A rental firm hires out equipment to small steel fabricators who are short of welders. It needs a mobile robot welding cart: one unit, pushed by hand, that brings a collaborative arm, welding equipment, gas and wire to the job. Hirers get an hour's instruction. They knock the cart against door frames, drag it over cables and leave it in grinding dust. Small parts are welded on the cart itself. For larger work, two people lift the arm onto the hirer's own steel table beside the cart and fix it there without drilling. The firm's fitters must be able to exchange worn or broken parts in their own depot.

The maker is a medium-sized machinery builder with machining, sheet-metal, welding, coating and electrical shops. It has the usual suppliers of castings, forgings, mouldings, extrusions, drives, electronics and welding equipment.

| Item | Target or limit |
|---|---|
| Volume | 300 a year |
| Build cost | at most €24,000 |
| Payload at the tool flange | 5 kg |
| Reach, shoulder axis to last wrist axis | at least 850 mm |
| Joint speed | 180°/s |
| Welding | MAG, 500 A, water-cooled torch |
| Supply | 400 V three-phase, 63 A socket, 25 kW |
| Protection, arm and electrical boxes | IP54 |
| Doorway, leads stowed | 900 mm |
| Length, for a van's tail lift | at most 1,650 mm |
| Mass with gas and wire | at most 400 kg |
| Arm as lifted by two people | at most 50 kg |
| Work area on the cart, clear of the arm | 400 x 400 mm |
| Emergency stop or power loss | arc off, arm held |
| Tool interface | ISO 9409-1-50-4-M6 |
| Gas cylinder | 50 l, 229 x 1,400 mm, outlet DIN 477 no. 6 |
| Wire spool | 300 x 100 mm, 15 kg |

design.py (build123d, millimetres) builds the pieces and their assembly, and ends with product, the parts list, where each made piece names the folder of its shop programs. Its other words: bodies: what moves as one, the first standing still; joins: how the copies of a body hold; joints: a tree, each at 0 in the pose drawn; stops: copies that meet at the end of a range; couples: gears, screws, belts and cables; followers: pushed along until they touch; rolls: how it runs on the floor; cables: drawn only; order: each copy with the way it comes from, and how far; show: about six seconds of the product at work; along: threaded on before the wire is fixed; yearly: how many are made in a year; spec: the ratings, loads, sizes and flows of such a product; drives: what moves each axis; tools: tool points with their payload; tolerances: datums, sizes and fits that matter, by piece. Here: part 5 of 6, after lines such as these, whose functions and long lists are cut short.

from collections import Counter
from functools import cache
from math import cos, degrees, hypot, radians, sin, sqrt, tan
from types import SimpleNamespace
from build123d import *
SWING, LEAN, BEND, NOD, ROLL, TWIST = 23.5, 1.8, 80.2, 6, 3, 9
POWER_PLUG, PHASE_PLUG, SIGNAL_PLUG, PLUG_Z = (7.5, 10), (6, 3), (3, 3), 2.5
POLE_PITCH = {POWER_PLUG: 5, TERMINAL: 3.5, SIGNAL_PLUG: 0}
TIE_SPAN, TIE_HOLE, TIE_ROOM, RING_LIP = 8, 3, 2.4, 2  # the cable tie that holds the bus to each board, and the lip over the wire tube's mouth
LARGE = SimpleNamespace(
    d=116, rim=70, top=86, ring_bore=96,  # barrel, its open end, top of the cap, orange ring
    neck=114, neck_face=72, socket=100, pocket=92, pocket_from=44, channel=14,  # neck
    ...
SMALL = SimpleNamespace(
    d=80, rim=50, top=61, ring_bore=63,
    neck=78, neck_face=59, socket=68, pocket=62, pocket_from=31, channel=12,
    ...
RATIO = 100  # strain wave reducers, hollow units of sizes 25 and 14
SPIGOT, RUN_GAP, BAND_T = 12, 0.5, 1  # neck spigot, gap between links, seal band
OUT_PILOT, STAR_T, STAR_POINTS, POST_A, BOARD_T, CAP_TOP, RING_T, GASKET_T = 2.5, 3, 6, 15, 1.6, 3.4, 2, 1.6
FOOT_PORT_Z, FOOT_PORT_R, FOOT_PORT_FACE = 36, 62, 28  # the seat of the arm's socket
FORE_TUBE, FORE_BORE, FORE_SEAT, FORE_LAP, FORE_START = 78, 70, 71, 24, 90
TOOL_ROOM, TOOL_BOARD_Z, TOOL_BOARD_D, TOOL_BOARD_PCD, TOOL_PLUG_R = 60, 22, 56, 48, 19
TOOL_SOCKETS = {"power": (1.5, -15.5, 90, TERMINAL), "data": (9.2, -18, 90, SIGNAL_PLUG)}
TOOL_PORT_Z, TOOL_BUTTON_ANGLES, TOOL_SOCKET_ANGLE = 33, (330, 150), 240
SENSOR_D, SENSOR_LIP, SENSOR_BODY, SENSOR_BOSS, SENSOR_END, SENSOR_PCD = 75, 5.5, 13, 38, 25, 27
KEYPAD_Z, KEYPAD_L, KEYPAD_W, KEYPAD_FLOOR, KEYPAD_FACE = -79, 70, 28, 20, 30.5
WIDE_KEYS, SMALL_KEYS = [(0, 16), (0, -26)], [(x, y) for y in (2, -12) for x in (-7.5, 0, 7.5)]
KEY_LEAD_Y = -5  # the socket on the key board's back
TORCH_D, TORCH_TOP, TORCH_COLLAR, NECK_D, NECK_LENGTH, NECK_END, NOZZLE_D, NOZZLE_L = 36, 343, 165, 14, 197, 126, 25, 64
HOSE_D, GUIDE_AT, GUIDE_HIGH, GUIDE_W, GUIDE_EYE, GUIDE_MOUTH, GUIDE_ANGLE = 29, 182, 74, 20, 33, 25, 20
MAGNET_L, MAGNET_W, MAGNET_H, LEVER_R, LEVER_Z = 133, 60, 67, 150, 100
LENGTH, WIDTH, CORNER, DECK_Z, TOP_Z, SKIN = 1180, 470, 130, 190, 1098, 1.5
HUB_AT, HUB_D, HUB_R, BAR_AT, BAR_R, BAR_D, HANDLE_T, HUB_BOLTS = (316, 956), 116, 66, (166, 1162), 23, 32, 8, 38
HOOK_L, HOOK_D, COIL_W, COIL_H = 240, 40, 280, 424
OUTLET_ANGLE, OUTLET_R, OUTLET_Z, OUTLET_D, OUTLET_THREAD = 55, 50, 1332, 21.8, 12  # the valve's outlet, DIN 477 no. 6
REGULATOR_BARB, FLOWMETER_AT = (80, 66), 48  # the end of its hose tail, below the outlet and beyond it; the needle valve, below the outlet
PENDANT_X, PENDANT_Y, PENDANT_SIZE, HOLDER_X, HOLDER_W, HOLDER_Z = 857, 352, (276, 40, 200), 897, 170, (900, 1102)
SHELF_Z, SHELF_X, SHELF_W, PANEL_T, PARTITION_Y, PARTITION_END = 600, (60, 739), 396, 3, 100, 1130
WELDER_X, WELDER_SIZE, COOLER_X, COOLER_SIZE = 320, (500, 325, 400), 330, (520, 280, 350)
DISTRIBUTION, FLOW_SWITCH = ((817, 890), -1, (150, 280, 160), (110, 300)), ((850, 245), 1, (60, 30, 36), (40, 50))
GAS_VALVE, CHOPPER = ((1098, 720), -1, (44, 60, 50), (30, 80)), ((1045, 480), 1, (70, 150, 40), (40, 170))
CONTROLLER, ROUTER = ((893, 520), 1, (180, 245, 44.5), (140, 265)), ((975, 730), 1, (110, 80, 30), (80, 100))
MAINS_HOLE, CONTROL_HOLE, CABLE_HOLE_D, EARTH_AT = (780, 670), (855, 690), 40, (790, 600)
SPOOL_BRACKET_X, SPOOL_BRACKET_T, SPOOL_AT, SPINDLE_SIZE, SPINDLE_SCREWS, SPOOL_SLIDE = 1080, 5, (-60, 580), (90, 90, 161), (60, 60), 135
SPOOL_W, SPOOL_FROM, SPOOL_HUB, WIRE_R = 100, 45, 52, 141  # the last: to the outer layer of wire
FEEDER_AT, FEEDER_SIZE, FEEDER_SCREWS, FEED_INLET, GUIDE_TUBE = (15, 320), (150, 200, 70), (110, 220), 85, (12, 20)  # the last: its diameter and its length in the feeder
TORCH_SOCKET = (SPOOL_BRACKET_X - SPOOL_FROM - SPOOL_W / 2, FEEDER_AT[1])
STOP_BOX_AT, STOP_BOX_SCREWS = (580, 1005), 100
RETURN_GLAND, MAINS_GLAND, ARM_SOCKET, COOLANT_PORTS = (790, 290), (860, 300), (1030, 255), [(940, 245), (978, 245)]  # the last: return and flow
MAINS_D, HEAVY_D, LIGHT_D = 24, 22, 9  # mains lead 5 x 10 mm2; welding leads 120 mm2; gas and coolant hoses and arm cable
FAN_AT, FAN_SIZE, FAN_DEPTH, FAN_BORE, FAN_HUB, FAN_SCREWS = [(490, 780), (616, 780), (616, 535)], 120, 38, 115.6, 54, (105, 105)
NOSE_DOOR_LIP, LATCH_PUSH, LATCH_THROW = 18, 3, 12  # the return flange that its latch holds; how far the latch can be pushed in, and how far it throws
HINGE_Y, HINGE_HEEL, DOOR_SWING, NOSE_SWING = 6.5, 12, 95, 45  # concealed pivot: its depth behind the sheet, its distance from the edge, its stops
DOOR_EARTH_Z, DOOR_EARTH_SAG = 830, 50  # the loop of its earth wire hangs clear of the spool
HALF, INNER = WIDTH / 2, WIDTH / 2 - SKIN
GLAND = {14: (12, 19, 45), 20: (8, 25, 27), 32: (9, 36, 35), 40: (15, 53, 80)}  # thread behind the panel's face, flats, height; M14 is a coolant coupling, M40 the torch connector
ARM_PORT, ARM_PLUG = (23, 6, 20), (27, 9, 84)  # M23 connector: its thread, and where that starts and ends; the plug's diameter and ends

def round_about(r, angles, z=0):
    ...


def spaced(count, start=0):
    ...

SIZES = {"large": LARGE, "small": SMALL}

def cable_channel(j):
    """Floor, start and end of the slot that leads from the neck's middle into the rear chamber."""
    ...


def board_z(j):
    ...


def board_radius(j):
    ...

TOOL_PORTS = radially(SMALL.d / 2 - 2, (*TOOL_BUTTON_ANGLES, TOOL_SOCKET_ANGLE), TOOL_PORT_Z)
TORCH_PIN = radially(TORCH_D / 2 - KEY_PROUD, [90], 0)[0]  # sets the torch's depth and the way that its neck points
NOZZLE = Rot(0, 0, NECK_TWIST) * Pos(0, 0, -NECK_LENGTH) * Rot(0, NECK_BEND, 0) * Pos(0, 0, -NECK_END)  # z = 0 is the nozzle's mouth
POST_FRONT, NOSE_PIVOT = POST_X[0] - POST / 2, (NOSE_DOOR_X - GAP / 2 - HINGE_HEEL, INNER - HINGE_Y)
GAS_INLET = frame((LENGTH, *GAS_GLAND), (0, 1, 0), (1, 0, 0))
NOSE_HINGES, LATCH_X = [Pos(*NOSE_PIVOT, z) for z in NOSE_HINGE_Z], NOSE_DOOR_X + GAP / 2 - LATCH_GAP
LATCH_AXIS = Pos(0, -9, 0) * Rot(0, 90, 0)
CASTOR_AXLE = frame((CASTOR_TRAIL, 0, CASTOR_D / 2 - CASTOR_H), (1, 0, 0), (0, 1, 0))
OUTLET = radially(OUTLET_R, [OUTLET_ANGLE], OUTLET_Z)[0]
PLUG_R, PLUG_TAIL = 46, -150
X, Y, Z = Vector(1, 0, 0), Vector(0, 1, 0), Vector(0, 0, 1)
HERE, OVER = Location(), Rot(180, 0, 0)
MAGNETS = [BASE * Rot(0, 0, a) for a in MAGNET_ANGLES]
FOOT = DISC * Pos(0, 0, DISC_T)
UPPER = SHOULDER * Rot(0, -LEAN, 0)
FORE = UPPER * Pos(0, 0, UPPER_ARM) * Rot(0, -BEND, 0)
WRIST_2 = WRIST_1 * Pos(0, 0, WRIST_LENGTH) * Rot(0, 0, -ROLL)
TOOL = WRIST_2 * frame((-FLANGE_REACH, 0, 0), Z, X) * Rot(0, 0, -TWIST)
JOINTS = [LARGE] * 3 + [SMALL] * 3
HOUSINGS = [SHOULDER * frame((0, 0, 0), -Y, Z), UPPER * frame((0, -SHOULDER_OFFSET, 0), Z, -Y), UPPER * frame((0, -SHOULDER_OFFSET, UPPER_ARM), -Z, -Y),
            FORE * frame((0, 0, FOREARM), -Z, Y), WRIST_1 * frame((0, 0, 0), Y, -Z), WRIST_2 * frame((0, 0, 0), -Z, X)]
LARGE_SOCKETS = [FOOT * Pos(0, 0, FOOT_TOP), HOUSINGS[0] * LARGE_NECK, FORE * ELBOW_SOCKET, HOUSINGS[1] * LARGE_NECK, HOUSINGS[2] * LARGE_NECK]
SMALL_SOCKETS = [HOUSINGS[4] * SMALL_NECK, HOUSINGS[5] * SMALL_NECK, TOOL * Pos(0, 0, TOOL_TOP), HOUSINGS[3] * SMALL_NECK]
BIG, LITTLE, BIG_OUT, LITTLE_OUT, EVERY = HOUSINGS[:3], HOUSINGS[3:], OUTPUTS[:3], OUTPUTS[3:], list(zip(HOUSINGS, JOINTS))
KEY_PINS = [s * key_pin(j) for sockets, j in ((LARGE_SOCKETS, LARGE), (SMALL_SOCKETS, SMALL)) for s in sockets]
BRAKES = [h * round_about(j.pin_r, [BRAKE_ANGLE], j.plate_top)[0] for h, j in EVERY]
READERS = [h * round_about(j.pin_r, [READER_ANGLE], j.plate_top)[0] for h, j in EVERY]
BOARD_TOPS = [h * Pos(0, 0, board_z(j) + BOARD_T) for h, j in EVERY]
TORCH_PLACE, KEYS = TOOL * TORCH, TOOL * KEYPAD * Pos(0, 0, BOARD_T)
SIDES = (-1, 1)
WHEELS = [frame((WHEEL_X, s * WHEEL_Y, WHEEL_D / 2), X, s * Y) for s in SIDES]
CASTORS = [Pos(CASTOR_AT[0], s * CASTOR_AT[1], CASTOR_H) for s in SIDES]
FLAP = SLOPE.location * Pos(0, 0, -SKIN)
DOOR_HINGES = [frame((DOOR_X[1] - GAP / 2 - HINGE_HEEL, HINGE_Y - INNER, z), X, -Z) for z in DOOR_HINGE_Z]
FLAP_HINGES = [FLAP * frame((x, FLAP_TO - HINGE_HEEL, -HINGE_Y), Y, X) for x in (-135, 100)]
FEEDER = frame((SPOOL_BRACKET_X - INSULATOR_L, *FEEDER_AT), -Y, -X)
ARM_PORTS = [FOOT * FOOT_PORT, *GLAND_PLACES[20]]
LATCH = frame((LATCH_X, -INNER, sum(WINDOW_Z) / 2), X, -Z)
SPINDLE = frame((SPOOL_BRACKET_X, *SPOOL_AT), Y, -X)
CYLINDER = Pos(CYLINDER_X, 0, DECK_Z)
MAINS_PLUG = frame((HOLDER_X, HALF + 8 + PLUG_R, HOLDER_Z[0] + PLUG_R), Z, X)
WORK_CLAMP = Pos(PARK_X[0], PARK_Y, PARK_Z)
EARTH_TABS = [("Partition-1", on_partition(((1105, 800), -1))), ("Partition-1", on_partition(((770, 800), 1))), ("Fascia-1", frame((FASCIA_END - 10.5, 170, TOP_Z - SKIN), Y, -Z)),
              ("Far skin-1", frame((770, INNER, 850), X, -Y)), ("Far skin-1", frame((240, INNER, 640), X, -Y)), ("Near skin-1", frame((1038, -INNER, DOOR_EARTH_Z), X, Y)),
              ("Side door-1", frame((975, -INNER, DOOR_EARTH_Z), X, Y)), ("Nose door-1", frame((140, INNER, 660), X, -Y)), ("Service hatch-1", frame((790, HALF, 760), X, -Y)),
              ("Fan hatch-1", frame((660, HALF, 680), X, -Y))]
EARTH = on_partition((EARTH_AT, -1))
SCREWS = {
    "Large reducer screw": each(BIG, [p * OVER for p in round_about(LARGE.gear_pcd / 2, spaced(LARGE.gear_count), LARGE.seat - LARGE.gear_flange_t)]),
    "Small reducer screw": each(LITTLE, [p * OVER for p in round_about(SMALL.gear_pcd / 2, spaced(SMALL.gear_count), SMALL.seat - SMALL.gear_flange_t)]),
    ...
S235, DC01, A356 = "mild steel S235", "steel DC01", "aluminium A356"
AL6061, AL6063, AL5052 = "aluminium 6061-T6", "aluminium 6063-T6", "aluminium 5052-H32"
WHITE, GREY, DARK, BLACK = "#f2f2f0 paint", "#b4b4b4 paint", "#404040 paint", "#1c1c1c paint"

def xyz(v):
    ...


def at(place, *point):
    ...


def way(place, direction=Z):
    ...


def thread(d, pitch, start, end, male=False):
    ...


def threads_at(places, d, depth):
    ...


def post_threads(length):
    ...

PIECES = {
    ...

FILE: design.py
    "Small cap gasket": {"bought": "self-adhesive gasket of closed-cell silicone foam 80 x 75 x 2.4, drawn squeezed to 1.6", "material": "silicone foam", "finish": "#dcdcdc rubber", "grams": 1},
    "Small cap": {"folder": "small_cap", "material": AL6061, "finish": WHITE},
    "Small cap ring": {"folder": "small_cap_ring", "material": AL6061, "finish": "#ea7a0c paint"},
    "Small neck screw, thread lock": {"bought": "ISO10642 M3x10"},
    "Small seal band": {"bought": "silicone seal band 73 x 12.5 x 1, drawn stretched", "material": "silicone", "finish": "#f2f2f0 rubber", "grams": 3},
    "Key pin": {"bought": "ISO2338 5x10"},
    "Brake solenoid": {"bought": "pin brake 3 N m: solenoid 48 V 3 W with spring-loaded pin", "material": "steel and copper", "finish": "zinc steel", "grams": 9},
    "Brake pin": {"bought": "pin brake 3 N m: solenoid 48 V 3 W with spring-loaded pin", "material": "hardened steel", "finish": "bright steel", "grams": 1},
    "Encoder read head": {"bought": "optical encoder read head for two discs, 3.3 V, A/B and SSI", "material": "PBT", "finish": "black plastic", "grams": 3},
    "Bracket screw, thread lock": {"bought": "ISO4762 M2.5x8"},
    "Board post, thread lock": {"bought": "male-female hexagon standoff M2.5 x 15", "material": "brass", "finish": "brass", "grams": 2.5, "threads": post_threads(POST_A)},
    "Cap screw": {"bought": "ISO10642 M2.5x8", "finish": "zinc steel"},
    "Lead tie": {"bought": "cable tie 2.5 x 100, cut off", "material": "PA6", "finish": "black plastic", "grams": 0.1},
    "Upper arm tube": {"folder": "upper_arm_tube", "material": AL6061, "finish": WHITE},
    "Elbow": {"folder": "elbow", "material": A356, "finish": WHITE},
    "Forearm tube": {"folder": "forearm_tube", "material": AL6061, "finish": WHITE},
    "Forearm ring": {"folder": "forearm_ring", "material": AL6061, "finish": WHITE},
    "Lap pin": {"bought": "ISO2338 5x10"},
    "Hose guide": {"folder": "hose_guide", "material": AL6061, "finish": "#c4c4c4 anodised aluminium"},
    "Guide screw, thread lock": {"bought": "ISO10642 M4x8", "finish": "zinc steel"},
    "Guide grommet": {"bought": "split rubber grommet 30 x 33", "material": "rubber EPDM", "finish": "black rubber", "grams": 6},
    "Tool flange": {"folder": "tool_flange", "material": AL6061, "finish": WHITE},
    "Tool board": {"folder": "tool_board", "material": "FR4", "finish": "green plastic"},
    "Tool board screw": {"bought": "ISO4762 M2.5x6"},
    "Flange button": {"bought": "sealed push button M8 x 1, 24 V 0.1 A", "material": "stainless steel", "finish": "steel", "grams": 4, "threads": [thread(8, 1, (0, 0, 0), (0, 0, -9), True)]},
    "Tool socket": {"bought": "panel socket M8 x 1, 8 pins, 24 V 1.5 A", "material": "brass", "finish": "nickel", "grams": 6, "threads": [thread(8, 1, (0, 0, 0), (0, 0, -9), True)]},
    "Tool pin": {"bought": "diamond locating pin 6 x 12, hardened and ground, shank 6 p6 x 6, relieved head 6 g6 x 6", "material": "hardened steel", "finish": "bright steel", "grams": 2.4},
    "Force sensor": {"bought": "six-axis force sensor 75 x 30.5, 24 V, RS485", "material": "aluminium", "finish": "#262626 paint", "grams": 200, "threads": threads_at(round_about(SENSOR_PCD / 2, spaced(4, 45), -SENSOR_END), 4, 8)},
    "Sensor screw": {"bought": "ISO4762 M6x16"},
    "Grip": {"folder": "grip", "material": AL6061, "finish": "#2a2a2a anodised aluminium"},
    "Grip screw": {"bought": "ISO4762 M4x12"},
    "Key board": {"folder": "key_board", "material": "FR4", "finish": "green plastic"},
    "Key bezel": {"folder": "key_bezel", "material": "PA12", "finish": "#1c1c1c plastic"},
    "Key switch": {"bought": "tactile switch 4.5 x 4.5 x 3.8, surface mount", "material": "PBT", "finish": "black plastic", "grams": 0.2},
    "Key membrane": {"folder": "key_membrane", "material": "rubber NBR", "finish": "black rubber"},
    "Wide key": {"folder": "wide_key", "material": "PA12", "finish": "#e0691c plastic"},
    "Small key": {"folder": "small_key", "material": "PA12", "finish": "#a0a0a0 plastic"},
    "Torch plate": {"folder": "torch_plate", "material": AL5052, "finish": "#b8b8b8 anodised aluminium"},
    "Torch plate screw, thread lock": {"bought": "ISO10642 M5x20", "finish": "zinc steel"},
    "Torch link": {"folder": "torch_link", "material": AL5052, "finish": "#b8b8b8 anodised aluminium"},
    "Tongue screw, thread lock": {"bought": "ISO7380 M6x16", "finish": "zinc steel"},
    "Tongue pin": {"bought": "ISO2338 5x16"},
    "Torch clamp": {"folder": "torch_clamp", "material": AL6061, "finish": "#b8b8b8 anodised aluminium"},
    "Torch pin": {"bought": "ISO2338 5x10"},
    "Link screw, thread lock": {"bought": "ISO10642 M5x16", "finish": "zinc steel"},
    "Clamp screw": {"bought": "ISO4762 M4x20", "finish": "blackened steel"},
    "Torch body": {"bought": "robot welding torch body 500 A, water-cooled, 36 across, with keyway", "material": "PA6", "finish": "#2a2a2a plastic", "grams": 650},
    "Torch neck": {"bought": "plug-in torch neck 500 A, 22 degrees, with contact tip 1.2", "material": "copper", "finish": "copper", "grams": 280},
    "Torch nozzle": {"bought": "push-on gas nozzle 16", "material": "copper", "finish": "#7a5040 paint", "grams": 80},
    "Door stop": {"folder": "door_stop", "material": S235, "finish": DARK},
    "Flap stop": {"folder": "flap_stop", "material": DC01, "finish": "#333333 paint"},
}


# These screws turn, shake, or seal their hole, and are set with thread lock.
LOCKED = {f"{name} screw" for name in ("Large reducer", "Small reducer", "Large output", "Small output", "Large rotor", "Small rotor", "Large neck", "Small neck", "Bracket", "Guide",
                                       "Torch plate", "Tongue", "Link", "Wheel", "Hinge", "Door pull", "Cooler", "Power source", "Box", "Park")} | {"Board post"}

def batch(name, count, k=0):
    """The names of the k-th lot of count copies."""
    name += ", thread lock" * (name in LOCKED)
    return [f"{name}-{k * count + n + 1}" for n in range(count)]


def every(name):
    return batch(name, len(SCREWS[name]))


def put(names, direction, travel):
    return {"put": [names] if isinstance(names, str) else names, "from": xyz(direction), "travel": travel}


def first(name):
    return {"put": [name]}


def drive_in(name, travel, count=None, k=0):
    """Steps that put a lot of screws in, each along its own axis; those that point one way go in together."""
    count, steps = count or len(SCREWS[name]), {}
    for copy, place in zip(batch(name, count, k), SCREWS[name][k * count:]):
        steps.setdefault(tuple(round(c, 3) + 0 for c in way(place)), put([], way(place), travel))["put"].append(copy)
    return list(steps.values())


def group(name, steps, direction, travel):
    return [{"group": name, "steps": steps}, put(f"@{name}", direction, travel)]


LINKS = ["cart", "shoulder", "upper arm", "forearm", "wrist 1", "wrist 2", "flange"]
AXES = ["base", "shoulder", "elbow", "wrist 1", "wrist 2", "flange"]
HOUSING_LINKS = [LINKS[k] for k in (1, 2, 2, 3, 4, 5)]
OUTPUT_LINKS = [LINKS[k] for k in (0, 1, 3, 4, 5, 6)]
# On the cart the controller's own limits keep the arm off cabinet and cylinder, and the torch hose from winding up
RANGES = [(middle - half, middle + half) for middle, half in ((-SWING, 175), (-LEAN, 175), (-BEND, 160), (NOD, 175), (90 - ROLL, 175), (TWIST, 175))]
RATINGS = [(67, 100)] + [(67, 157)] * 2 + [(7.8, 28)] * 3  # N m, the reducers' rated and peak torque, but J1's drive is limited to 100, so that the magnets hold; their mean over a cycle may reach 108 and 11

bodies = {link: [] for link in LINKS}
joins, joints, stops, couples, drives, joint_steps, cap_steps = [], [], [], [], [], [], []
KEY_PIN_OF = (1, 2, 3, 6, 7, 8)  # the pin in each joint's output flange; 4 and 5 are in the upper arm, 9 in the forearm
for n, (place, j) in enumerate(EVERY):
    size, k, axis = ("Large", "Small")[n // 3], n % 3, AXES[n]
    one = lambda name: f"{size} {name}-{k + 1}"
    lot = lambda name, count: batch(f"{size} {name}", count, k)
    flange = one("output flange") if n < 4 else ("Long output flange-1", "Small output flange-2")[n - 4]
    slip_ring = f"{size} tolerance ring-{k + (n > 2)}" if n else "Base tolerance ring-1"  # J1's slips sooner
    solenoid, pin, reader, tie, key_copy = f"Brake solenoid-{n + 1}", f"Brake pin-{n + 1}", f"Encoder read head-{n + 1}", f"Lead tie-{n + 1}", f"Key pin-{KEY_PIN_OF[n]}"
    bodies[HOUSING_LINKS[n]] += [*map(one, ("housing", "stator", "reducer", "bearing outer ring", "wave washer", "end plate", "driver board", "support ring", "cap gasket", "cap", "cap ring")),
                                 *lot("reducer screw", j.gear_count), *lot("plate screw", 4), *lot("cap post", 4), solenoid, reader, tie,
                                 *batch("Bracket screw", 4, n), *batch("Board post", 4, n), *batch("Cap screw", 4, n)]
    bodies[OUTPUT_LINKS[n]] += [flange, key_copy, *map(one, ("reducer output", "wire tube", "output encoder disc")), *lot("output screw", j.gear_count)]
    bodies[f"{axis} rotor"] = [*map(one, ("wave generator", "rotor shaft", "rotor", "bearing inner ring", "brake hub", "brake star", "motor encoder disc")), slip_ring, *lot("rotor screw", 6)]
    bodies[f"{axis} brake pin"] = [pin]
    joins += [[one("stator"), one("housing"), "glue"], [one("rotor"), one("rotor shaft"), "glue"], [one("bearing inner ring"), one("rotor shaft"), "glue"],
              [slip_ring, one("brake hub"), "press"], [one("brake star"), slip_ring, "press"],  # a friction seat that slips under a blow
              [one("motor encoder disc"), one("brake hub"), "glue"], [one("wire tube"), flange, "press"], [key_copy, flange, "press"],
              [one("output encoder disc"), one("wire tube"), "glue"], [tie, one("driver board"), "tie"],
              [one("support ring"), one("driver board"), "glue"], [one("cap gasket"), one("housing"), "glue"]]
    up, down = way(place), way(place, -Z)
    joints += [{"name": axis, "type": "hinge", "on": LINKS[n], "moves": LINKS[n + 1], "at": at(place), "axis": up, "range": list(RANGES[n])},
               {"name": f"{axis} rotor", "type": "hinge", "on": HOUSING_LINKS[n], "moves": f"{axis} rotor", "at": at(place), "axis": up},
               {"name": f"{axis} brake", "type": "slide", "on": HOUSING_LINKS[n], "moves": f"{axis} brake pin", "at": at(BRAKES[n]), "axis": down, "range": [0, 5.5],
                "holds_by": [solenoid, pin]}]
    stops += [{"joint": f"{axis} brake", "at": end, "between": [pin, solenoid]} for end in (0, 5.5)]
    couples.append({"follows": f"{axis} rotor", "drive": axis, "ratio": RATIO if n < 2 else -RATIO, "between": [one("wave generator"), one("reducer output")], "unit": True})
    drives.append({"joint": axis, "by": [one("stator"), one("rotor")], "rated": RATINGS[n][0], "peak": RATINGS[n][1], "speed": 180, "brake": True})
    joint_steps.append({"group": f"joint {n + 1}", "steps": [
        first(one("housing")), put(one("stator"), up, 90), put([one("reducer"), one("reducer output"), one("wave generator")], down, 70),
        *drive_in(f"{size} reducer screw", 40, j.gear_count, k),
        *group(f"output {n + 1}", [first(flange), put(one("wire tube"), down, 135), put(key_copy, way(KEY_PINS[KEY_PIN_OF[n] - 1]), 15)], down, 130),
        *drive_in(f"{size} output screw", 60, j.gear_count, k),
        *group(f"rotor {n + 1}", [first(one("rotor shaft")), put(one("rotor"), up, 50), put([one("bearing inner ring"), one("bearing outer ring")], up, 20)], up, 90),
        put(one("wave washer"), up, 45), *group(f"end plate {n + 1}", [first(one("end plate")), *drive_in("Board post", 15, 4, n)], up, 50), *drive_in(f"{size} plate screw", 55, 4, k),
        *group(f"brake {n + 1}", [first(one("brake hub")), put(slip_ring, down, 10), put(one("brake star"), down, 10)], up, 40),
        *drive_in(f"{size} rotor screw", 85, 6, k), put(one("motor encoder disc"), up, 35), put(one("output encoder disc"), up, 35),
        put([solenoid, pin], up, 40), put(reader, up, 40), *drive_in("Bracket screw", 45, 4, n),
        put(one("driver board"), up, 25), *drive_in(f"{size} cap post", 30, 4, k), put(one("support ring"), up, 25)]})
    # Each length of the bus is threaded as the two links that it joins are put together. The caps stay off until all of it is connected and tied down.
    cap_steps += [{"put": [tie], "in_place": "tied"}, put(one("cap gasket"), up, 20), put(one("cap"), up, 20), put(one("cap ring"), up, 10), *drive_in("Cap screw", 12, 4, n)]


def closed(size, k):
    """Screws a neck's socket to the spigot in it, and stretches the band over the screws."""
    return [*drive_in(f"{size} neck screw", 16, SIZES[size.lower()].radial_count, k), {"put": [f"{size} seal band-{k + 1}"], "in_place": "opened"}]


for size, links in (("Large", (0, 1, 3, 2, 2)), ("Small", (4, 5, 6, 3))):
    for k, link in enumerate(links):
        bodies[LINKS[link]] += [*batch(f"{size} neck screw", SIZES[size.lower()].radial_count, k), f"{size} seal band-{k + 1}"]
bodies["wrist 2"] += ["Small seal band-5"]
bodies["upper arm"] += ["Upper arm tube-1", "Key pin-4", "Key pin-5"]
bodies["forearm"] += ["Elbow-1", "Forearm tube-1", "Forearm ring-1", "Key pin-9", *batch("Lap pin", 2), "Hose guide-1", "Guide grommet-1", *every("Guide screw")]
KEY_COPIES = batch("Wide key", len(WIDE_KEYS)) + batch("Small key", len(SMALL_KEYS))
KEY_SWITCHES = batch("Key switch", len(KEY_COPIES))
bodies["flange"] += [*(f"{name}-1" for name in ("Tool flange", "Tool board", "Tool socket", "Tool pin", "Force sensor", "Grip", "Key board", "Key bezel", "Key membrane", "Torch plate", "Torch link",
                                                "Torch clamp", "Torch pin", "Torch body", "Torch neck", "Torch nozzle")), *batch("Flange button", 2), *batch("Tongue pin", 2), *KEY_COPIES, *KEY_SWITCHES,
                     *(c for name in ("Tool board", "Sensor", "Grip", "Torch plate", "Tongue", "Link", "Clamp") for c in every(f"{name} screw"))]


def hinge(name, on, copies, place, swing=None, **more):
    bodies[name] = copies
    joints.append({"name": name, "type": "hinge", "on": on, "moves": name, "at": at(place), "axis": way(place, -Z), **({"range": [0, swing]} if swing else {}), **more})


for k, side in enumerate(("near", "far")):  # each castor's pedal locks its wheel and its swivel
    hinge(f"{side} wheel", "cart", [f"Wheel-{k + 1}", f"Wheel cover-{k + 1}"], WHEELS[k])
    hinge(f"{side} castor", "cart", [f"Castor fork-{k + 1}"], CASTORS[k])
    hinge(f"{side} castor wheel", f"{side} castor", [f"Castor wheel-{k + 1}"], CASTORS[k] * CASTOR_AXLE)
for k, magnet in enumerate(MAGNETS):
    pair = [f"Magnet lever-{k + 1}", f"Magnet-{k + 1}"]
    hinge(f"magnet lever {k + 1}", "cart", pair[:1], magnet * Pos(LEVER_R, 0, LEVER_Z), 180, holds_by=pair)
    stops += [{"joint": f"magnet lever {k + 1}", "at": end, "between": pair} for end in (0, 180)]
hinge("spool", "cart", ["Wire spool-1"], SPINDLE)  # the spindle's own friction brake keeps it from running on
# Magnetic catches keep both doors shut; only when open are they left to the hand
hinge("side door", "cart", ["Side door-1", "Door pull-1", "Earth tab-7", *every("Door pull screw"), *batch("Hinge pivot", 3)], DOOR_HINGES[0], DOOR_SWING, holds_by="hand")
hinge("flap", "cart", ["Flap-1", "Flap pull-1", *every("Flap pull screw"), *batch("Torque hinge pivot", 2)], FLAP_HINGES[0], DOOR_SWING,
      holds_by=["Torque hinge leaf-1", "Torque hinge pivot-1"])
for name, shut, wide in (("side door", ["Side door-1", "Door stop-1"], ["Hinge pivot-1", "Hinge leaf-1"]), ("flap", ["Flap-1", "Flap stop-1"], ["Torque hinge pivot-1", "Torque hinge leaf-1"])):
    stops += [{"joint": name, "at": 0, "between": shut}, {"joint": name, "at": DOOR_SWING, "between": wide}]
# The nose door is pushed in as far as its latch's face to let it go, and opens as far as the tyre lets it.
NOSE_PUSH = -round(degrees(LATCH_PUSH / (NOSE_PIVOT[1] + INNER - SKIN)), 2)
hinge("nose door", "cart", ["Nose door-1", *batch("Nose door rib", 2), "Nose door stile-1", "Window tape-1", "Nose window-1", "Earth tab-8", *batch("Nose hinge pivot", 2), *every("Hinge screw")],
      NOSE_HINGES[0], range=[NOSE_PUSH, NOSE_SWING], holds_by="hand")
bodies["nose latch"] = ["Catch plunger-1"]
joints.append({"name": "nose latch", "type": "slide", "on": "cart", "moves": "nose latch", "at": at(LATCH * LATCH_AXIS), "axis": xyz(-X), "range": [-LATCH_PUSH, LATCH_THROW]})
followers = [{"joint": "nose latch", "between": ["Catch plunger-1", "Nose door-1"], "toward": 1}]
stops += [{"joint": "nose door", "at": NOSE_PUSH, "between": ["Nose door-1", "Nose door catch-1"]}, {"joint": "nose door", "at": NOSE_SWING, "between": ["Nose hinge pivot-1", "Nose hinge leaf-1"]},
          *({"joint": "nose latch", "at": end, "between": ["Catch plunger-1", "Nose door catch-1"]} for end in (-LATCH_PUSH, LATCH_THROW))]


def joined(kind, pairs):
    return [[a, b, kind] for a, others in pairs for b in others]


# MAG fillet welds on the steel, TIG on the handle and the hinges, TIG stitches from inside on skirt, ribs, stile and flap stop, and on both sides of the door stops, projection welds under the earth tabs
joins += joined("weld", [
    ("Deck plate-1", ["Deck rim-1", *batch("Deck rail", 2), *batch("Deck cross rail", 2), *batch("Axle bracket", 2), *batch("Castor pad", 2), *batch("Front post", 2), *batch("Middle post", 2), "Rear post-1", "Partition-1"]),
    ("Spool bracket-1", ["Deck plate-1", "Partition-1"]),
    *((f"Deck rail-{k}", [*batch("Deck cross rail", 2), f"Castor pad-{k}"]) for k in (1, 2)), *((f"Axle bracket-{k}", [f"Stub axle-{k}", "Deck cross rail-1"]) for k in (1, 2)),
    *((f"Top rail-{k}", [f"Front post-{k}", f"Middle post-{k}", "Fascia rail-1", "Cross rail-3", "Cross rail-4"]) for k in (1, 2)),
    ("Cross rail-1", [*batch("Front post", 2), "Shelf-1"]), ("Cross rail-2", [*batch("Middle post", 2), "Shelf-1", "Partition-1"]), ("Cross rail-4", ["Partition-1"]),
    ("Tie rail-1", ["Cross rail-4", "Rear post-1"]), ("Pedestal top-1", batch("Pedestal window plate", 3) + batch("Pedestal magnet plate", 3)),
    ("Handle bar-1", ["Near handle arm-1", "Far handle arm-1"]), ("Cable hook-1", ["Far handle arm-1", "Hook plate-1"]),
    ("Near skin-1", batch("Hinge leaf", 3)), ("Side door-1", batch("Hinge pivot", 3)), ("Middle post-1", batch("Door stop", 2)),
    ("Fascia-1", ["Fascia skirt-1", "Flap stop-1", *batch("Torque hinge leaf", 2)]),
    *((f"Hinge arm-{k}", ["Front post-2", f"Nose hinge leaf-{k}"]) for k in (1, 2)), ("Nose door-1", ["Nose door stile-1", *batch("Nose door rib", 2)]), ("Nose door stile-1", batch("Nose door rib", 2)),
    *((f"Top rail-{k + 1}", batch("Top nut", 3, k)) for k in (0, 1)), *((f"Front post-{k + 1}", batch("Handle nut", 2, k)) for k in (0, 1)), ("Rear post-1", every("Rack nut")),
    *((panel, [f"Earth tab-{k + 1}"]) for k, (panel, tab) in enumerate(EARTH_TABS))])
# The hub cover and the two catches are stuck on with acrylic tape, and the cover is levered off to reach the handle's bolts
# The keys' bezel is bedded in clear silicone, which also seals the grip's pocket and fills the lamp's window
joins += joined("glue", [("Flap-1", batch("Torque hinge pivot", 2)), ("Window tape-1", ["Nose door-1", "Nose window-1"]), ("Near skin-1", ["Nose door catch-1"]), ("Middle post-1", ["Side door catch-1"]),
                         ("Near handle arm-1", ["Hub cover-1"]), ("Forearm tube-1", ["Elbow-1", "Forearm ring-1"]), ("Grip-1", ["Key board-1"]), ("Key board-1", ["Key bezel-1"]),
                         ("Key membrane-1", ["Key bezel-1", *KEY_COPIES])])
joins += joined("press", [("Near skin-1", batch("Skin nut", 4)), ("Far skin-1", batch("Skin nut", 4, 1) + every("Holder nut") + every("Hatch nut")), ("Fascia-1", every("Fascia nut")),
                          ("Fascia skirt-1", every("Skirt nut")),
                          *((f"Top rail-{k}", [f"Rail plug-{k}", f"Rail plug-{k + 2}"]) for k in (1, 2)),
                          ("Insulating disc-1", batch("Threaded bush", 4) + batch("Disc sleeve", 6) + batch("Foot pin", 2)), ("Tool flange-1", ["Tool pin-1"]),
                          ("Upper arm tube-1", ["Key pin-4", "Key pin-5"]), ("Forearm ring-1", ["Key pin-9"]), ("Forearm tube-1", batch("Lap pin", 2)),
                          ("Torch plate-1", batch("Tongue pin", 2)), ("Torch clamp-1", ["Torch pin-1"])])
joins += joined("press", [("Torch neck-1", ["Torch body-1", "Torch nozzle-1"])])  # the neck plugs in under a union nut, the nozzle over a spring
joins += joined("snap", [(f"Wheel-{k}", [f"Wheel cover-{k}"]) for k in (1, 2)])
joins += joined("solder", [("Key board-1", KEY_SWITCHES)]) + joined("magnet", [("Top plate-1", batch("Magnet", 3))])
joins += joined("rests", [("Gas cylinder-1", ["Deck plate-1"]), ("Mains plug-1", ["Pendant holder-1"])])  # two buckled straps draw the cylinder into its rack
joins += joined("clamp", [("Torch body-1", ["Torch clamp-1"]), ("Wire feeder-1", ["Torch connector-1"]), ("Work clamp-1", ["Clamp park-1"]), ("Teach pendant-1", ["Pendant holder-1"])])  # the pendant hangs by its clip, and lifts off

TOOL_UP, TOOL_DOWN, TOOL_OUT = way(TOOL), way(TOOL, -Z), way(TOOL, X)
order = [
    first("Deck plate-1"), put("Deck rim-1", -Z, 60), put(batch("Deck cross rail", 2), -Z, 60), put(batch("Deck rail", 2), -Z, 60), put(batch("Castor pad", 2), -Z, 30),
    *(step for k in (1, 2) for step in group(f"axle {k}", [first(f"Axle bracket-{k}"), put(f"Stub axle-{k}", way(WHEELS[k - 1]), 40)], -Z, 70)),
    put(batch("Front post", 2) + batch("Middle post", 2) + ["Rear post-1"], Z, 40), put(batch("Cross rail", 2), -X, 40), put("Shelf-1", Z, 30), put("Partition-1", Z, 30),
    put("Spool bracket-1", Z, 30), put(batch("Door stop", 2), X, 20), put("Earth tab-1", -Y, 20), put("Earth tab-2", Y, 20),
    put(batch("Hinge arm", 2), -X, 30), *(put([f"Nose hinge leaf-{k}", f"Nose hinge pivot-{k}"], Z, 20) for k in (1, 2)),
    put(batch("Top rail", 2), Z, 40), put(["Fascia rail-1", *batch("Cross rail", 2, 1)], Z, 40), put("Tie rail-1", Z, 40),
    put(every("Top nut"), Z, 45), *(put(batch("Handle nut", 2, k), SIDES[k] * Y, 45) for k in (0, 1)), put(every("Rack nut"), X, 45),
    put(batch("Rail plug", 2), -X, 20), put(batch("Rail plug", 2, 1), X, 20), put(batch("Partition grommet", 3), -Y, 20),
    *(put([f"Castor stem-{k}", f"Castor fork-{k}", f"Castor wheel-{k}"], -Z, 30) for k in (1, 2)),
    put("Water cooler-1", -X, 640), *drive_in("Cooler screw", 15), put("Power source-1", -X, 600), *drive_in("Power source screw", 15),
    *drive_in("Feeder insulator", 20), put(["Spool spindle-1", "Wire feeder-1", "Gas valve-1"], -Y, 350),
    {"put": ["Distribution box-1"], "path": [[0, -20, 0], [20, 0, 0], [0, -330, 0]]},
    put(["Robot controller-1", "Router-1", "Brake chopper-1", "Flow switch-1"], Y, 150), *drive_in("Box screw", 350, 24), *drive_in("Box screw", 120, 8, 3),
    put("Earth lock washer-1", -Y, 10), put("Earth lug-1", -Y, 10), *drive_in("Earth screw", 10),
    # Spool and nut go in edgewise as in use, when the same way leads through the open side door.
    put("Side door catch-1", X, 20), *({"put": [name], "path": [[-SPOOL_SLIDE, 0, 0], [0, -WIDTH, 0]]} for name in ("Wire spool-1", "Spindle nut-1")),
    *group("fascia", [first("Fascia-1"), *drive_in("Fascia nut", 10), put("Earth tab-3", -Z, 20), *group("skirt", [first("Fascia skirt-1"), *drive_in("Skirt nut", 10)], -Z, 40),
                      put("Flap stop-1", way(FLAP, -Z), 20), *(put([f"Torque hinge leaf-{k}", f"Torque hinge pivot-{k}"], way(FLAP, -Z), 20) for k in (1, 2)),
                      *group("flap", [first("Flap-1"), put("Flap pull-1", way(FLAP), 20), *drive_in("Flap pull screw", 15)], way(FLAP), 30)], -X, 320),
    *drive_in("Fascia screw", 40), *({"put": batch("Skirt screw", 2, k), "path": [[60, 0, 0], [0, 100 * s, 0]]} for k, s in enumerate(SIDES)),
    put("Roof sheet-1", Z, 20), put("Top plate-1", Z, 20), *drive_in("Top bolt", 30),
    *group("far side", [first("Far skin-1"), *drive_in("Skin nut", 10, 4, 1), *drive_in("Holder nut", 10), *drive_in("Hatch nut", 10), put(["Earth tab-4", "Earth tab-5"], -Y, 20),
                        put(["Large gland-1", "Mains gland-1", "Cabinet socket-1", *batch("Coolant coupling", 2)], Y, 20), put("Torch connector-1", Y, 180), put("Small gland-1", X, 20),
                        put([*batch("Large gland nut", 2), "Small gland nut-2", *batch("Coolant coupling nut", 2)], -Y, 20), put("Connector nut-1", -Y, 180), put("Small gland nut-1", -X, 20),
                        put(["Stop box-1", "Emergency stop button-1"], Y, 20), *drive_in("Stop box screw", 15),
                        put("Pendant holder-1", Y, 20), *drive_in("Holder screw", 15), put("Clamp park-1", -Z, 10), *drive_in("Park screw", 10)], Y, 300),
    *group("hatch", [first("Service hatch-1"), put("Earth tab-9", -Y, 20)], Y, 20),
    *group("fan hatch", [first("Fan hatch-1"), put("Earth tab-10", -Y, 20), put(batch("Fan", 3), -Y, 20), put(batch("Fan guard", 3), Y, 10), *drive_in("Fan screw", 20)], Y, 45),
    *drive_in("Hatch screw", 10),
    *group("near side", [first("Near skin-1"), *drive_in("Skin nut", 10, 4), *(put([f"Hinge leaf-{k}", f"Hinge pivot-{k}"], Y, 20) for k in (1, 2, 3)), put("Side door-1", -Y, 20),
                         put("Door pull-1", -Y, 20), *drive_in("Door pull screw", 15), put(["Earth tab-6", "Earth tab-7"], Y, 20), put(["Nose door catch-1", "Catch plunger-1"], Y, 20)], -Y, 30),
    *drive_in("Skin screw", 15),
    *group("nose door", [first("Nose door-1"), put("Nose door rib-1", -Z, 20), put("Nose door stile-1", X, 40), put("Nose door rib-2", Z, 20), put("Earth tab-8", -Y, 20),
                         put("Window tape-1", X, 40), put("Nose window-1", X, 40)], -X, 180), *drive_in("Hinge screw", 10),
    *(put(f"{name}-{k + 1}", way(WHEELS[k]), 40) for name in ("Wheel", "Wheel washer") for k in (0, 1)), *drive_in("Wheel screw", 20),
    *(put(f"Wheel cover-{k + 1}", way(WHEELS[k]), 20) for k in (0, 1)),
    *group("handle", [first("Far handle arm-1"), put("Cable hook-1", Y, 20), put("Hook plate-1", Y, 20), put("Handle bar-1", -Y, 20), put("Near handle arm-1", -Y, 20)], Z, 220),
    *drive_in("Handle bolt", 30), put("Hub cover-1", -Y, 20),
    put("Cylinder rack-1", X, 40), *drive_in("Rack bolt", 20), *drive_in("Rack foot screw", 15),
    *group("magnetic base", [
        first("Pedestal top-1"), *(put(f"Pedestal {name} plate-{k}", -Z, 20) for name in ("window", "magnet") for k in (1, 2, 3)),
        *(put([f"Magnet-{k + 1}", f"Magnet lever-{k + 1}"], way(m, X), 30) for k, m in enumerate(MAGNETS)), *drive_in("Magnet screw", 20),
        *group("disc", [first("Insulating disc-1"), put(batch("Threaded bush", 4), -Z, 25), put(batch("Disc sleeve", 6), Z, 25), put(batch("Foot pin", 2), Z, 15)],
               Z, 20), *drive_in("Disc screw", 25)], Z, 30),
    put("Foot-1", Z, 20), *drive_in("Foot bolt", 30), put("Foot socket-1", way(FOOT, X), 20),
    joint_steps[0], put("@joint 1", Z, 20), *closed("Large", 0),
    joint_steps[1], put("@joint 2", way(LARGE_SOCKETS[1]), 20), *closed("Large", 1),
    *group("upper arm tube", [first("Upper arm tube-1"), put(["Key pin-4", "Key pin-5"], way(KEY_PINS[3]), 15)], way(UPPER), 20), *closed("Large", 3),
    joint_steps[2], put("@joint 3", way(UPPER), 20), *closed("Large", 4),
    *group("forearm", [first("Elbow-1"), put("Forearm tube-1", way(FORE), 30), put("Forearm ring-1", way(FORE), 30), put([*batch("Lap pin", 2), "Key pin-9"], way(FORE, Y), 15),
                       put("Hose guide-1", way(FORE, X), 20), *drive_in("Guide screw", 12), put("Guide grommet-1", way(FORE), 30)], way(FORE, Y), 20), *closed("Large", 2),
    joint_steps[3], put("@joint 4", way(FORE), 20), *closed("Small", 3),
    joint_steps[4], put("@joint 5", way(SMALL_SOCKETS[0], -Z), 20), *closed("Small", 0), {"put": ["Small seal band-5"], "in_place": "opened"},
    joint_steps[5], put("@joint 6", way(SMALL_SOCKETS[1], -Z), 20), *closed("Small", 1),
    # The last length of the bus is connected to the tool board while the flange is open; its free ends go up J6's wire tube as the flange goes on.
    *group("tool flange", [first("Tool flange-1"), put("Tool board-1", TOOL_UP, 45), *drive_in("Tool board screw", 45), put("Tool pin-1", TOOL_DOWN, 15),
                           *(put(name, way(TOOL * port), 15) for name, port in zip([*batch("Flange button", 2), "Tool socket-1"], TOOL_PORTS))], TOOL_DOWN, 20), *closed("Small", 2),
    *cap_steps, put("Force sensor-1", TOOL_DOWN, 20), *drive_in("Sensor screw", 30),
    *group("grip", [first("Grip-1"), *group("keypad", [
        first("Key board-1"), put(KEY_SWITCHES, TOOL_OUT, 10),
        *group("keys", [first("Key bezel-1"), put(KEY_COPIES, way(TOOL, -X), 15), put("Key membrane-1", way(TOOL, -X), 10)], TOOL_OUT, 20)], TOOL_OUT, 20)], TOOL_DOWN, 20),
    *drive_in("Grip screw", 110), put("Torch plate-1", TOOL_DOWN, 20), *drive_in("Torch plate screw", 25),
    *group("torch bracket", [first("Torch link-1"), put("Torch clamp-1", way(TORCH_PLACE, -Z), 20), *drive_in("Link screw", 20),
                             put("Torch pin-1", way(TORCH_PLACE * TORCH_PIN), 15)], TOOL_DOWN, 20), *drive_in("Tongue screw", 20), put(batch("Tongue pin", 2), TOOL_DOWN, 20),
    put("Torch body-1", way(TORCH_PLACE), 40), *drive_in("Clamp screw", 25), put("Torch neck-1", way(TORCH_PLACE, -Z), 20), put("Torch nozzle-1", way(TORCH_PLACE * NOZZLE, -Z), 70),
    put(["Gas cylinder-1", "Cylinder cap-1"], X, 250), put(batch("Cylinder strap", 2), X, 160), *drive_in("Strap screw", 12), put(["Gas regulator-1", "Flowmeter tube-1", "Flow knob-1"], way(OUTLET), 20),
    put("Foot plug-1", way(FOOT, X), 20), put("Cabinet plug-1", Y, 20), put("Mains plug-1", Z, 250), put("Work clamp-1", -X, 40), put(["Teach pendant-1", "Pendant stop button-1"], Z, 50)]

# Supply
#   400 V three-phase, 63 A: plug, mains lead of 5 x 10 mm2, gland, distribution box (isolator, main breaker 50 A, earth bar); from there to the water cooler, and through a 40 A breaker
#     and two safety contactors in series to the power source. 500 A at 39 V take 22 kW, 35 A a phase; with cooler, fans and controller it is 25 kW, and 47 A on the controller's phase.
#   230 V, 10 A: distribution box to the controller.
#   48 V, 42 A at most, its electronic fuse set to 15 A lasting and 30 A for 2 s: controller, brake chopper, cabinet socket, arm cable with an M23 plug at each end, foot socket, then
#     two FEP-insulated cores and a twisted CAN pair from driver board to driver board and on to the tool board, which has its own fuse of 1 A. To the elbow the cores are 2.5 mm2, on
#     XT30 plugs (15 A, 30 A peak); beyond it they are 1.5 mm2, and end in ferrules in screw terminals (17.5 A). The CAN plugs, 5.6 over corners, pass every wire tube.
#     The chopper lies on the arm's side of fuse and stop relay, and burns what the motors give back above 54 V.
#   24 V, 3 A: controller to router, pendant, stop box and the contactors' coils. 24 V, 5 A: distribution box to the three fans (2.5 A).
#     24 V from the power source to the wire feeder, and on to the gas valve; from the tool board to force sensor and key board.
#   500 A: power source, feeder (on its insulators), torch connector, hose, torch, work, work clamp, return lead, power source.
#   Earth: earth bar to the screw on the frame; from the frame a wire to each skin, door, hatch and the fascia. All tabs are masked when the sheets are coated.
#     The mains lead's earth core passes through the earth-current monitor, which opens both stop channels at 10 A of stray welding current.
# Each joint's driver board feeds its own motor (three phases), brake solenoid (48 V) and encoder read head (3.3 V). Their leads rise through the notches in the board's rim, and
#   plug in on its top. The brake's plug has three ways, the CAN plugs two and the encoder's six, so no data lead fits the brake's 48 V. The tool board reads the flange's buttons.
# Either stop button, on the box or on the pendant, opens both of the controller's stop channels. Its two safety outputs drop the contactors at once, by a lead of their own, which
#   cuts power source, feeder and gas valve; the drives ramp down, the 48 V rail drops after 0.5 s, and the springs set the brake pins. The contactors' mirror contacts report back.
# Gas: cylinder, regulator on its valve (4 bar), flowmeter with its needle valve (set to 12 to 15 l/min), hose through the rear wall, solenoid valve, feeder, torch connector, torch hose.
# Coolant: cooler, flow coupling, torch hose, torch, and back by the return coupling and the flow switch. The switch lies in the power source's interlock: under 0.7 l/min, or with
#   its lead broken, no arc is struck or kept, and the power source reports the fault to the controller, which stops the program.
# Air: in by the low slots of both skins and the door, out by two fans beside the power source and one beside the cooler; about 800 m3/h, which 3.4 kW warm by 12 K.


def spot(body, place, point, direction=None):
    return [body, at(place, *point)] + ([way(place, Vector(direction).normalized())] if direction else [])


def lead(d, colour, *through):
    return {"d": d, "finish": f"{colour} rubber", "through": [p for run in through for p in run]}


def run(body, place, *points):
    """Points on one body; three more numbers give the direction there."""
    return [spot(body, place, p[:3], p[3:]) for p in points]


def backward(points):
    return [[*p[:2], *([-c for c in d] for d in p[2:])] for p in points[::-1]]


def plugged(body, board, socket, across=0):
    """The last of a lead: straight through its plug into a socket; board is the place of the board's top."""
    x, y, angle, (mouth, plug) = socket
    return run(body, board * Pos(x, y, PLUG_Z) * Rot(0, 0, angle), (mouth + plug, across, 0, -1, 0, 0), (0, across, 0, -1, 0, 0))


def into_socket(n, name, across=0):
    return plugged(HOUSING_LINKS[n], BOARD_TOPS[n], JOINTS[n].sockets[name], across)


def pole_of(socket, pole):
    return pole * POLE_PITCH[socket[3]] / 2


def over_board(n, start, name, across=0, back=3, rise=None):
    """Up through joint n's board at start, and in a bow to one of its sockets; the bow swings out by back behind the plug."""
    x, y, angle, (mouth, plug) = JOINTS[n].sockets[name]
    crown = (Vector(*start) + (Pos(x, y) * Rot(0, 0, angle) * Pos(mouth + plug + back, across)).position) / 2
    return run(HOUSING_LINKS[n], BOARD_TOPS[n], (*start, -1, 0, 0, 1), (crown.X, crown.Y, rise or JOINTS[n].lead_rise)) + into_socket(n, name, across)


def notch_x(j):
    return board_radius(j) - 3.5


def through_tube(n, core):
    """From beyond joint n's output flange, up its wire tube, in a quarter circle over the support ring, and through the tie to its socket."""
    j, name = JOINTS[n], f"tube {core.socket}"
    x, (out, high), pole = core.lane * j.wires[0], j.lead_crown, pole_of(j.sockets[name], core.pole)
    start = run(OUTPUT_LINKS[n], HOUSINGS[n], (x, 0, j.out - SPIGOT, 0, 0, 1))
    return start + run(HOUSING_LINKS[n], BOARD_TOPS[n], (x, j.lead_bend - out, high - j.lead_bend, 0, 0, 1), (x, -out, high, 0, -1, 0),
                       (x, -j.tie_r, TIE_ROOM / 2, 0, -1, 0)) + into_socket(n, name, pole)


def through_neck(n, core):
    """From its other socket on joint n's board, through the notch in the rim, down the channel in the housing, to the middle of the neck."""
    j, name = JOINTS[n], f"neck {core.socket}"
    x, y, pole = max(notch_x(j), cable_channel(j)[0] + j.wires[0]), core.neck_lane * j.wires[0] - 0.5, pole_of(j.sockets[name], core.pole)
    if j is LARGE:  # its power plug lies to the side
        top = over_board(n, (x, y), name, pole, back=26) if core.pole else over_board(n, (x, y), name, rise=7.5)
    else:
        top = run(HOUSING_LINKS[n], BOARD_TOPS[n], (x, y, PLUG_Z - j.lead_bend, 0, 0, 1)) + into_socket(n, name, pole)
    return backward(top) + run(HOUSING_LINKS[n], HOUSINGS[n], (x, y, j.plate_at, 0, 0, -1), (x, y, 10, 0, 0, -1), (j.neck_face - SPIGOT, y, 0, 1, 0, 0))


def under_board(n, angles, shift=0):
    """Along the board's underside, between the posts and the brake."""
    j = JOINTS[n]
    return [spot(HOUSING_LINKS[n], HOUSINGS[n] * p, ()) for p in round_about(j.pin_r + 4 + shift, angles, board_z(j) - 6)]


# The bus: each lead's socket, its pole there, and its place among the three in a wire tube and in a neck.
BUS = [SimpleNamespace(colour=colour, socket=socket, pole=pole, lane=lane, neck_lane=neck_lane)
       for colour, socket, pole, lane, neck_lane in (("red", "power", 1, -1, 0), ("black", "power", -1, 0, -1), ("blue", "data", 0, 1, 1))]
cables = []
for core in BUS:
    big, little = (j.wires[not core.pole] for j in (LARGE, SMALL))
    y, tool_socket = core.lane * LARGE.wires[0], TOOL_SOCKETS[core.socket]
    cables += [
        lead(big, core.colour, run("cart", FOOT, (FOOT_PORT_R, y, FOOT_PORT_Z, -1, 0, 0), (30, y, FOOT_PORT_Z, -1, 0, 0)), through_tube(0, core)),
        lead(big, core.colour, through_neck(0, core), through_tube(1, core)[1:]),
        lead(big, core.colour, through_neck(1, core), backward(through_neck(2, core))),
        lead(little, core.colour, backward(through_tube(2, core)), run("forearm", FORE, (y, -15, 15), (y, 0, FORE_START, 0, 0, 1)), backward(through_neck(3, core))),
        lead(little, core.colour, backward(through_tube(3, core))[:-1], backward(through_neck(4, core))),
        lead(little, core.colour, backward(through_tube(4, core)), backward(through_neck(5, core))),
        lead(little, core.colour, backward(through_tube(5, core)), plugged("flange", TOOL * Pos(0, 0, TOOL_BOARD_Z + BOARD_T), tool_socket, pole_of(tool_socket, core.pole)))]
for n, (place, j) in enumerate(EVERY):
    x, link = notch_x(j), HOUSING_LINKS[n]
    phase = 2 if j is LARGE else 1.3
    cables += [  # three phases, the solenoid's two leads, the read head's six-core lead
        *(lead(phase, colour, run(link, place, (4 - j.stator / 2, y, j.stack_at + j.stack + j.winding), (-j.pin_r - 7, y, j.plate_top, 0, 0, 1)),
               over_board(n, (-x, y + 1), "motor", -1.8 * y)) for colour, y in zip(("black", "brown", "grey"), (-phase, 0, phase))),
        *(lead(1, colour, run(link, BRAKES[n], (7 + side / 2, -3.5, 9, 0, -1, 0)), under_board(n, (60, 40, 20), side / 2), over_board(n, (x + 0.6 * side, 4), "brake", 0.6 * side))
          for colour, side in zip(("red", "black"), SIDES)),
        lead(2.5, "white", run(link, READERS[n], (2, -3.5, 10.5, 0, -1, 0)), under_board(n, (240, 220, 203)), over_board(n, (-x, -3.4), "encoder"))]

SOCKET_PLACE = TOOL * TOOL_PORTS[2]
BACK, REAR_OF_WELDER, WELDING_SOCKET_Z = PARTITION_Y + PANEL_T, WELDER_X + WELDER_SIZE[0] / 2, SHELF_Z + PANEL_T + 70
(FEED_X, FEED_Z), FEEDER_TOP = TORCH_SOCKET, FEEDER_AT[1] + FEEDER_SIZE[1] / 2
HOSE_BREAKOUT = (1001, 435, 367)  # where the two water hoses enter the torch hose's sleeve


def in_cart(*points):
    return run("cart", HERE, *points)


def side_of(unit, way_x, way_z, shift=0, y=50):
    """Where a lead leaves a box on the partition by its left (-1, 0), right, bottom or top."""
    (x, z), (width, high) = unit[0], unit[2][:2]
    return in_cart((x + way_x * width / 2 + shift * abs(way_z), y, z + way_z * high / 2 + shift * abs(way_x), way_x, 0, way_z))


def out_of(place, d):
    """From the inside, through a gland in the far skin."""
    return in_cart((place[0], HALF - GLAND[d][0], place[1], 0, 1, 0), (place[0], HALF + GLAND[d][2], place[1], 0, 1, 0))


def past(hole, x=0, z=0):
    """Through a grommet in the partition, toward the far side."""
    return in_cart((hole[0] + x, PARTITION_Y + PANEL_T / 2, hole[1] + z, 0, 1, 0))


def earth_wire(a, b, *between):
    body = {"Side door-1": "side door", "Nose door-1": "nose door"}
    start, end = (run(body.get(panel, "cart"), tab, (0, 0, 8, 0, 0, 1)) for panel, tab in (EARTH_TABS[a - 1], EARTH_TABS[b - 1]))
    return lead(3.5, "#9acd32", start, in_cart(*between), backward(end))


def coil(d, y, turns):
    """A lead's slack on the hook, from its lowest point at y to its top."""
    middle = HUB_AT[1] + (HOOK_D + d - COIL_H) / 2 + 2
    return [(HUB_AT[0] + COIL_W / 2 * sin(radians(a)) * (1 - 0.25 * cos(radians(a))), y + (d + 1) * (a - 180) / 360, middle + COIL_H / 2 * cos(radians(a)))
            for a in range(180, round(360 * turns) + 181, 45)]

cables += [
    # torch hose, with one liner from its connector to the tip: in a bow of R 170, which is also its slack, up behind the cabinet and along the arm
    lead(HOSE_D, "#262626", out_of(TORCH_SOCKET, 40)[1:],
         in_cart(HOSE_BREAKOUT, (1045, 485, 480), (1110, 440, 620), (1190, 290, 790), (1226, 160, 930), (1224, 112, 1040), (1213, 96, 1100), (1168, 62, 1250)),
         run("upper arm", UPPER, (186, -78, 45), (163, -66, 269), (153, -64, 392)),
         run("forearm", FORE, (62, -58, -120), (85, -42, -60), (80, -14, 60), (GUIDE_HIGH, 0, GUIDE_AT - 25, 0, 0, 1), (GUIDE_HIGH, 0, GUIDE_AT + 25, 0, 0, 1), (69, -8, 290), (69, -21, 406)),
         run("wrist 2", WRIST_2, (92, 54, -39), (129, 22, 55), (144, 3, 142)),
         run("flange", TORCH_PLACE, (-125, 18, 427), (-54, 8, 440), (-9, 0, 410), (0, 0, TORCH_TOP + 10, 0, 0, -1), (0, 0, TORCH_TOP - 25, 0, 0, -1))),
    # arm cable: with slack enough to stand the arm on a table beside the cart, and clear of the magnets' levers
    lead(LIGHT_D, "black", side_of(CONTROLLER, 1, 0, 0, BACK + 22), backward(side_of(CHOPPER, -1, 0, 40, BACK + 22))),
    lead(LIGHT_D, "black", side_of(CHOPPER, 0, -1, 0, BACK + 22), run("cart", ARM_PORTS[1], (0, 0, -GLAND[20][0], 0, 0, 1), (0, 0, 0, 0, 0, 1))),
    lead(LIGHT_D, "black", run("cart", ARM_PORTS[1], (0, 0, ARM_PLUG[2] - 20, 0, 0, 1), (0, 0, ARM_PLUG[2], 0, 0, 1)),
         in_cart((1050, 360, 300), (1052, 320, 430), (1050, 275, 730), (1085, 266, 790, 1, 0, 0), (1112, 260, 700), (1100, 262, 330), (1140, 240, 275, 1, 0, 0), (1175, 222, 380), (1120, 262, 1000),
                 (1103, 270, 1160), (1045, 205, 1245)), run("cart", ARM_PORTS[0], (0, 0, ARM_PLUG[2], 0, 0, -1), (0, 0, ARM_PLUG[2] - 20, 0, 0, -1))),
    lead(4, "black", run("flange", SOCKET_PLACE, (0, 0, 4, 0, 0, 1), (18, 0, 26), (37, 0, -0.5, 0, 0, -1))),
    *(lead(2, colour, run("flange", TOOL, (0, y, -SENSOR_END, 0, 0, -1), (0, y, KEYPAD_Z + 13, 0, 0, -1), (KEYPAD_FLOOR, y, KEYPAD_Z + KEY_LEAD_Y, 1, 0, 0))) for colour, y in zip(("red", "blue"), SIDES)),
    *(lead(1.2, colour, run("flange", TOOL * port, (0, 0.6 * side, -9, 0, 0, -1), (TOOL_PORT_Z - TOOL_BOARD_Z - BOARD_T - 3, 0.6 * side, TOOL_PLUG_R + 2 - SMALL.d / 2)))
      for port in TOOL_PORTS for colour, side in zip(("red", "black"), SIDES)),
    # mains lead, 6 m: from its plug, coiled on the hook, through its gland to the distribution box
    lead(MAINS_D, "#3a3a3a", run("cart", MAINS_PLUG, (0, 0, PLUG_TAIL + 20, 0, 0, -1)), in_cart((660, 300, 955), (500, 420, 950), *coil(MAINS_D, 378, 3.5)[::-1], (560, 385, 480), (770, 385, 345)),
         backward(out_of(MAINS_GLAND, 32)), in_cart((799, 146, 351, -6, 0, 5), (762, 160, 470, 0, 0, 1), (MAINS_HOLE[0], 182, MAINS_HOLE[1] - 80, 0, 0, 1)), backward(past(MAINS_HOLE)),
         backward(side_of(DISTRIBUTION, 0, -1, MAINS_HOLE[0] - DISTRIBUTION[0][0], 22))),
    # return lead, 6 m, coiled on the hook, to the work clamp; welding lead; wire
    lead(HEAVY_D, "black", in_cart((REAR_OF_WELDER + 14, 70, WELDING_SOCKET_Z, 1, 0, 0), (645, 85, SHELF_Z, 0, 0, -1), (690, 130, 380), (770, 165, 297)), out_of(RETURN_GLAND, 32),
         in_cart((710, 335, 340), (500, 305, 510), *coil(HEAVY_D, 285, 3.5), (480, 353, 890)), run("cart", WORK_CLAMP, (-148, 0, -31, 1, 0, 0))),
    lead(HEAVY_D, "black", in_cart((REAR_OF_WELDER + 14, -70, WELDING_SOCKET_Z, 1, 0, 0), (650, -62, SHELF_Z, 0, 0, -1), (690, 0, 400), (800, 70, 320)),
         run("cart", FEEDER, (12 - FEEDER_SIZE[0] / 2, -8, FEEDER_SIZE[2] + 24, 0, 0, -1))),
    # the wire keeps the curve that it has on the spool until it runs straight through the rolls to the torch's liner
    {**lead(1.2, "", in_cart((FEED_X, SPOOL_AT[0] - WIRE_R, SPOOL_AT[1], 0, 0, -1), (FEED_X, FEEDER_AT[0] - FEED_INLET - WIRE_R, FEED_Z + WIRE_R, 0, 0, -1),
                             (FEED_X, FEEDER_AT[0] - FEED_INLET, FEED_Z, 0, 1, 0), (FEED_X, HALF + 20, FEED_Z, 0, 1, 0))), "finish": "copper"},
    # gas: from the flowmeter down behind the cylinder, round the rack and through the rear wall to the valve, and on to the feeder
    lead(LIGHT_D, "black", run("cart", CYLINDER * OUTLET, (REGULATOR_BARB[0], 0, REGULATOR_BARB[1], 1, 0, 0)),
         run("cart", CYLINDER * Rot(0, 0, OUTLET_ANGLE), (125, 0, 1060, 0, 0, -1), (125, 0, 140, 0, 0, -1)), in_cart((1345, 150, 240), (1275, 152, 245)),
         run("cart", GAS_INLET, (0, 0, GLAND[20][2], 0, 0, -1), (0, 0, -GLAND[20][0], 0, 0, -1)), in_cart((1112, 75, 330, 0, 0, 1)), backward(side_of(GAS_VALVE, 0, -1, 8, 70))),
    lead(6, "blue", side_of(GAS_VALVE, -1, 0, -10, 62), in_cart((1050, 62, 680, 0, 0, -1), (1045, 62, FEEDER_TOP, 0, 0, -1))),
    # coolant: from the cooler to the flow coupling, from the return coupling through the flow switch to the cooler, and from the couplings' plugs into the torch hose
    lead(LIGHT_D, "blue", in_cart((COOLER_X + COOLER_SIZE[0] / 2, 115, 215, 1, 0, 0), (760, 165, 212), (930, 165, 215)), out_of(COOLANT_PORTS[1], 14)[:1]),
    lead(LIGHT_D, "red", side_of(FLOW_SWITCH, 1, 0, 0, BACK + 20), out_of(COOLANT_PORTS[0], 14)[:1]),
    lead(LIGHT_D, "red", in_cart((COOLER_X + COOLER_SIZE[0] / 2, 115, FLOW_SWITCH[0][1], 1, 0, 0)), backward(side_of(FLOW_SWITCH, -1, 0, 0, BACK + 20))),
    *(lead(LIGHT_D, colour, out_of(port, 14)[1:], in_cart((port[0] + 12, 370, 275), HOSE_BREAKOUT)) for colour, port in zip(("red", "blue"), COOLANT_PORTS)),
    lead(4, "orange", side_of(FLOW_SWITCH, 0, 1, 0, BACK + 15), in_cart((800, 120, 315), (735, 118, 345), (665, 45, 470), (625, 40, SHELF_Z, 0, 0, 1), (REAR_OF_WELDER, 20, 730, -1, 0, 0))),
    # from the distribution box: power source, cooler, the controller's supply, the contactors' coils and mirror contacts, earth, fans
    lead(14, "grey", side_of(DISTRIBUTION, -1, 0, 20, 10), in_cart((REAR_OF_WELDER, 10, 900, -1, 0, 0))),
    lead(8, "grey", side_of(DISTRIBUTION, -1, 0, -50, -30), in_cart((660, -100, 760), (640, -100, SHELF_Z, 0, 0, -1), (COOLER_X + COOLER_SIZE[0] / 2, -100, 480, -1, 0, 0))),
    *(lead(7, colour, side_of(DISTRIBUTION, 0, -1, CONTROL_HOLE[0] - DISTRIBUTION[0][0] + 6 * s), past(CONTROL_HOLE, 6 * s),
           backward(side_of(CONTROLLER, 0, 1, CONTROL_HOLE[0] - CONTROLLER[0][0] + 6 * s, BACK + 30))) for colour, s in zip(("grey", "yellow"), SIDES)),
    lead(6, "#9acd32", side_of(DISTRIBUTION, 0, -1, -66, 75), run("cart", EARTH, (-40, 35, 14), (-10, 0, 3.8, 1, 0, 0))),
    # loops of slack let the side door open, and each hatch come away far enough for a hand to unplug it
    *(earth_wire(*tabs) for tabs in ((1, 6), (6, 7, (1006, -200, DOOR_EARTH_Z - DOOR_EARTH_SAG, -1, 0, 0)), (2, 4),
                                     (2, 9, (800, 145, 750, 0, 0, -1), (810, 172, 660, 0, 1, 0), (800, 200, 720, 0, 0, 1)), (5, 8), (5, 3, (245, 190, 700), (245, 200, 1020)),
                                     (4, 10, (745, 185, 835), (720, 185, 720, 0, 0, -1), (700, 185, 640, -1, 0, 0), (675, 200, 670)))),
    *(lead(4, "black", side_of(DISTRIBUTION, -1, 0, -110 - 8 * k, 85),
           in_cart((705 + 8 * k, 85, 720, 0, 0, -1), (690 + 8 * k, 120, 625 - 6 * k, -1, 2, 0), (x + 50, 195, 690 - 20 * k), (x, INNER - 12, z + end * FAN_SIZE / 2, 0, 0, -end)))
      for k, ((x, z), end) in enumerate(zip(FAN_AT, (-1, -1, 1)))),
    # from the controller, the power source and the feeder; the pendant's lead, 5 m, is coiled on the hook
    lead(5, "grey", side_of(CONTROLLER, 0, 1, 70, BACK + 15), backward(side_of(ROUTER, 0, -1, -12, BACK + 15))),
    lead(5, "green", side_of(ROUTER, -1, 0, 20, BACK + 15), in_cart((740, 128, 765), (REAR_OF_WELDER, 130, 780, -1, 0, 0))),
    lead(6, "black", side_of(CONTROLLER, -1, 0, 112, BACK + 30), in_cart((750, 150, 680), (755, 172, 880), (620, 190, 1000), (STOP_BOX_AT[0], INNER - 10, STOP_BOX_AT[1], 0, 1, 0), (STOP_BOX_AT[0], HALF, STOP_BOX_AT[1], 0, 1, 0))),
    lead(6, "black", in_cart((STOP_BOX_AT[0] - 68, HALF + 20, STOP_BOX_AT[1], -1, 0, 0), *coil(6, 249, 3.5)[::-1], (520, 275, 600), (640, 365, 800), (680, 380, 950),
                             (PENDANT_X - PENDANT_SIZE[0] / 2, PENDANT_Y + 22, 980, 1, 0, 0))),
    lead(6, "black", in_cart((REAR_OF_WELDER, -20, 730, 1, 0, 0), (630, -20, SHELF_Z, 0, 0, -1), (700, 35, 440), (800, 80, 395)), run("cart", FEEDER, (-60, 75, FEEDER_SIZE[2], 0, 0, -1))),
    lead(4, "black", side_of(GAS_VALVE, -1, 0, 5, 80), in_cart((1050, 80, 690, 0, 0, -1), (1045, 80, FEEDER_TOP, 0, 0, -1)))]
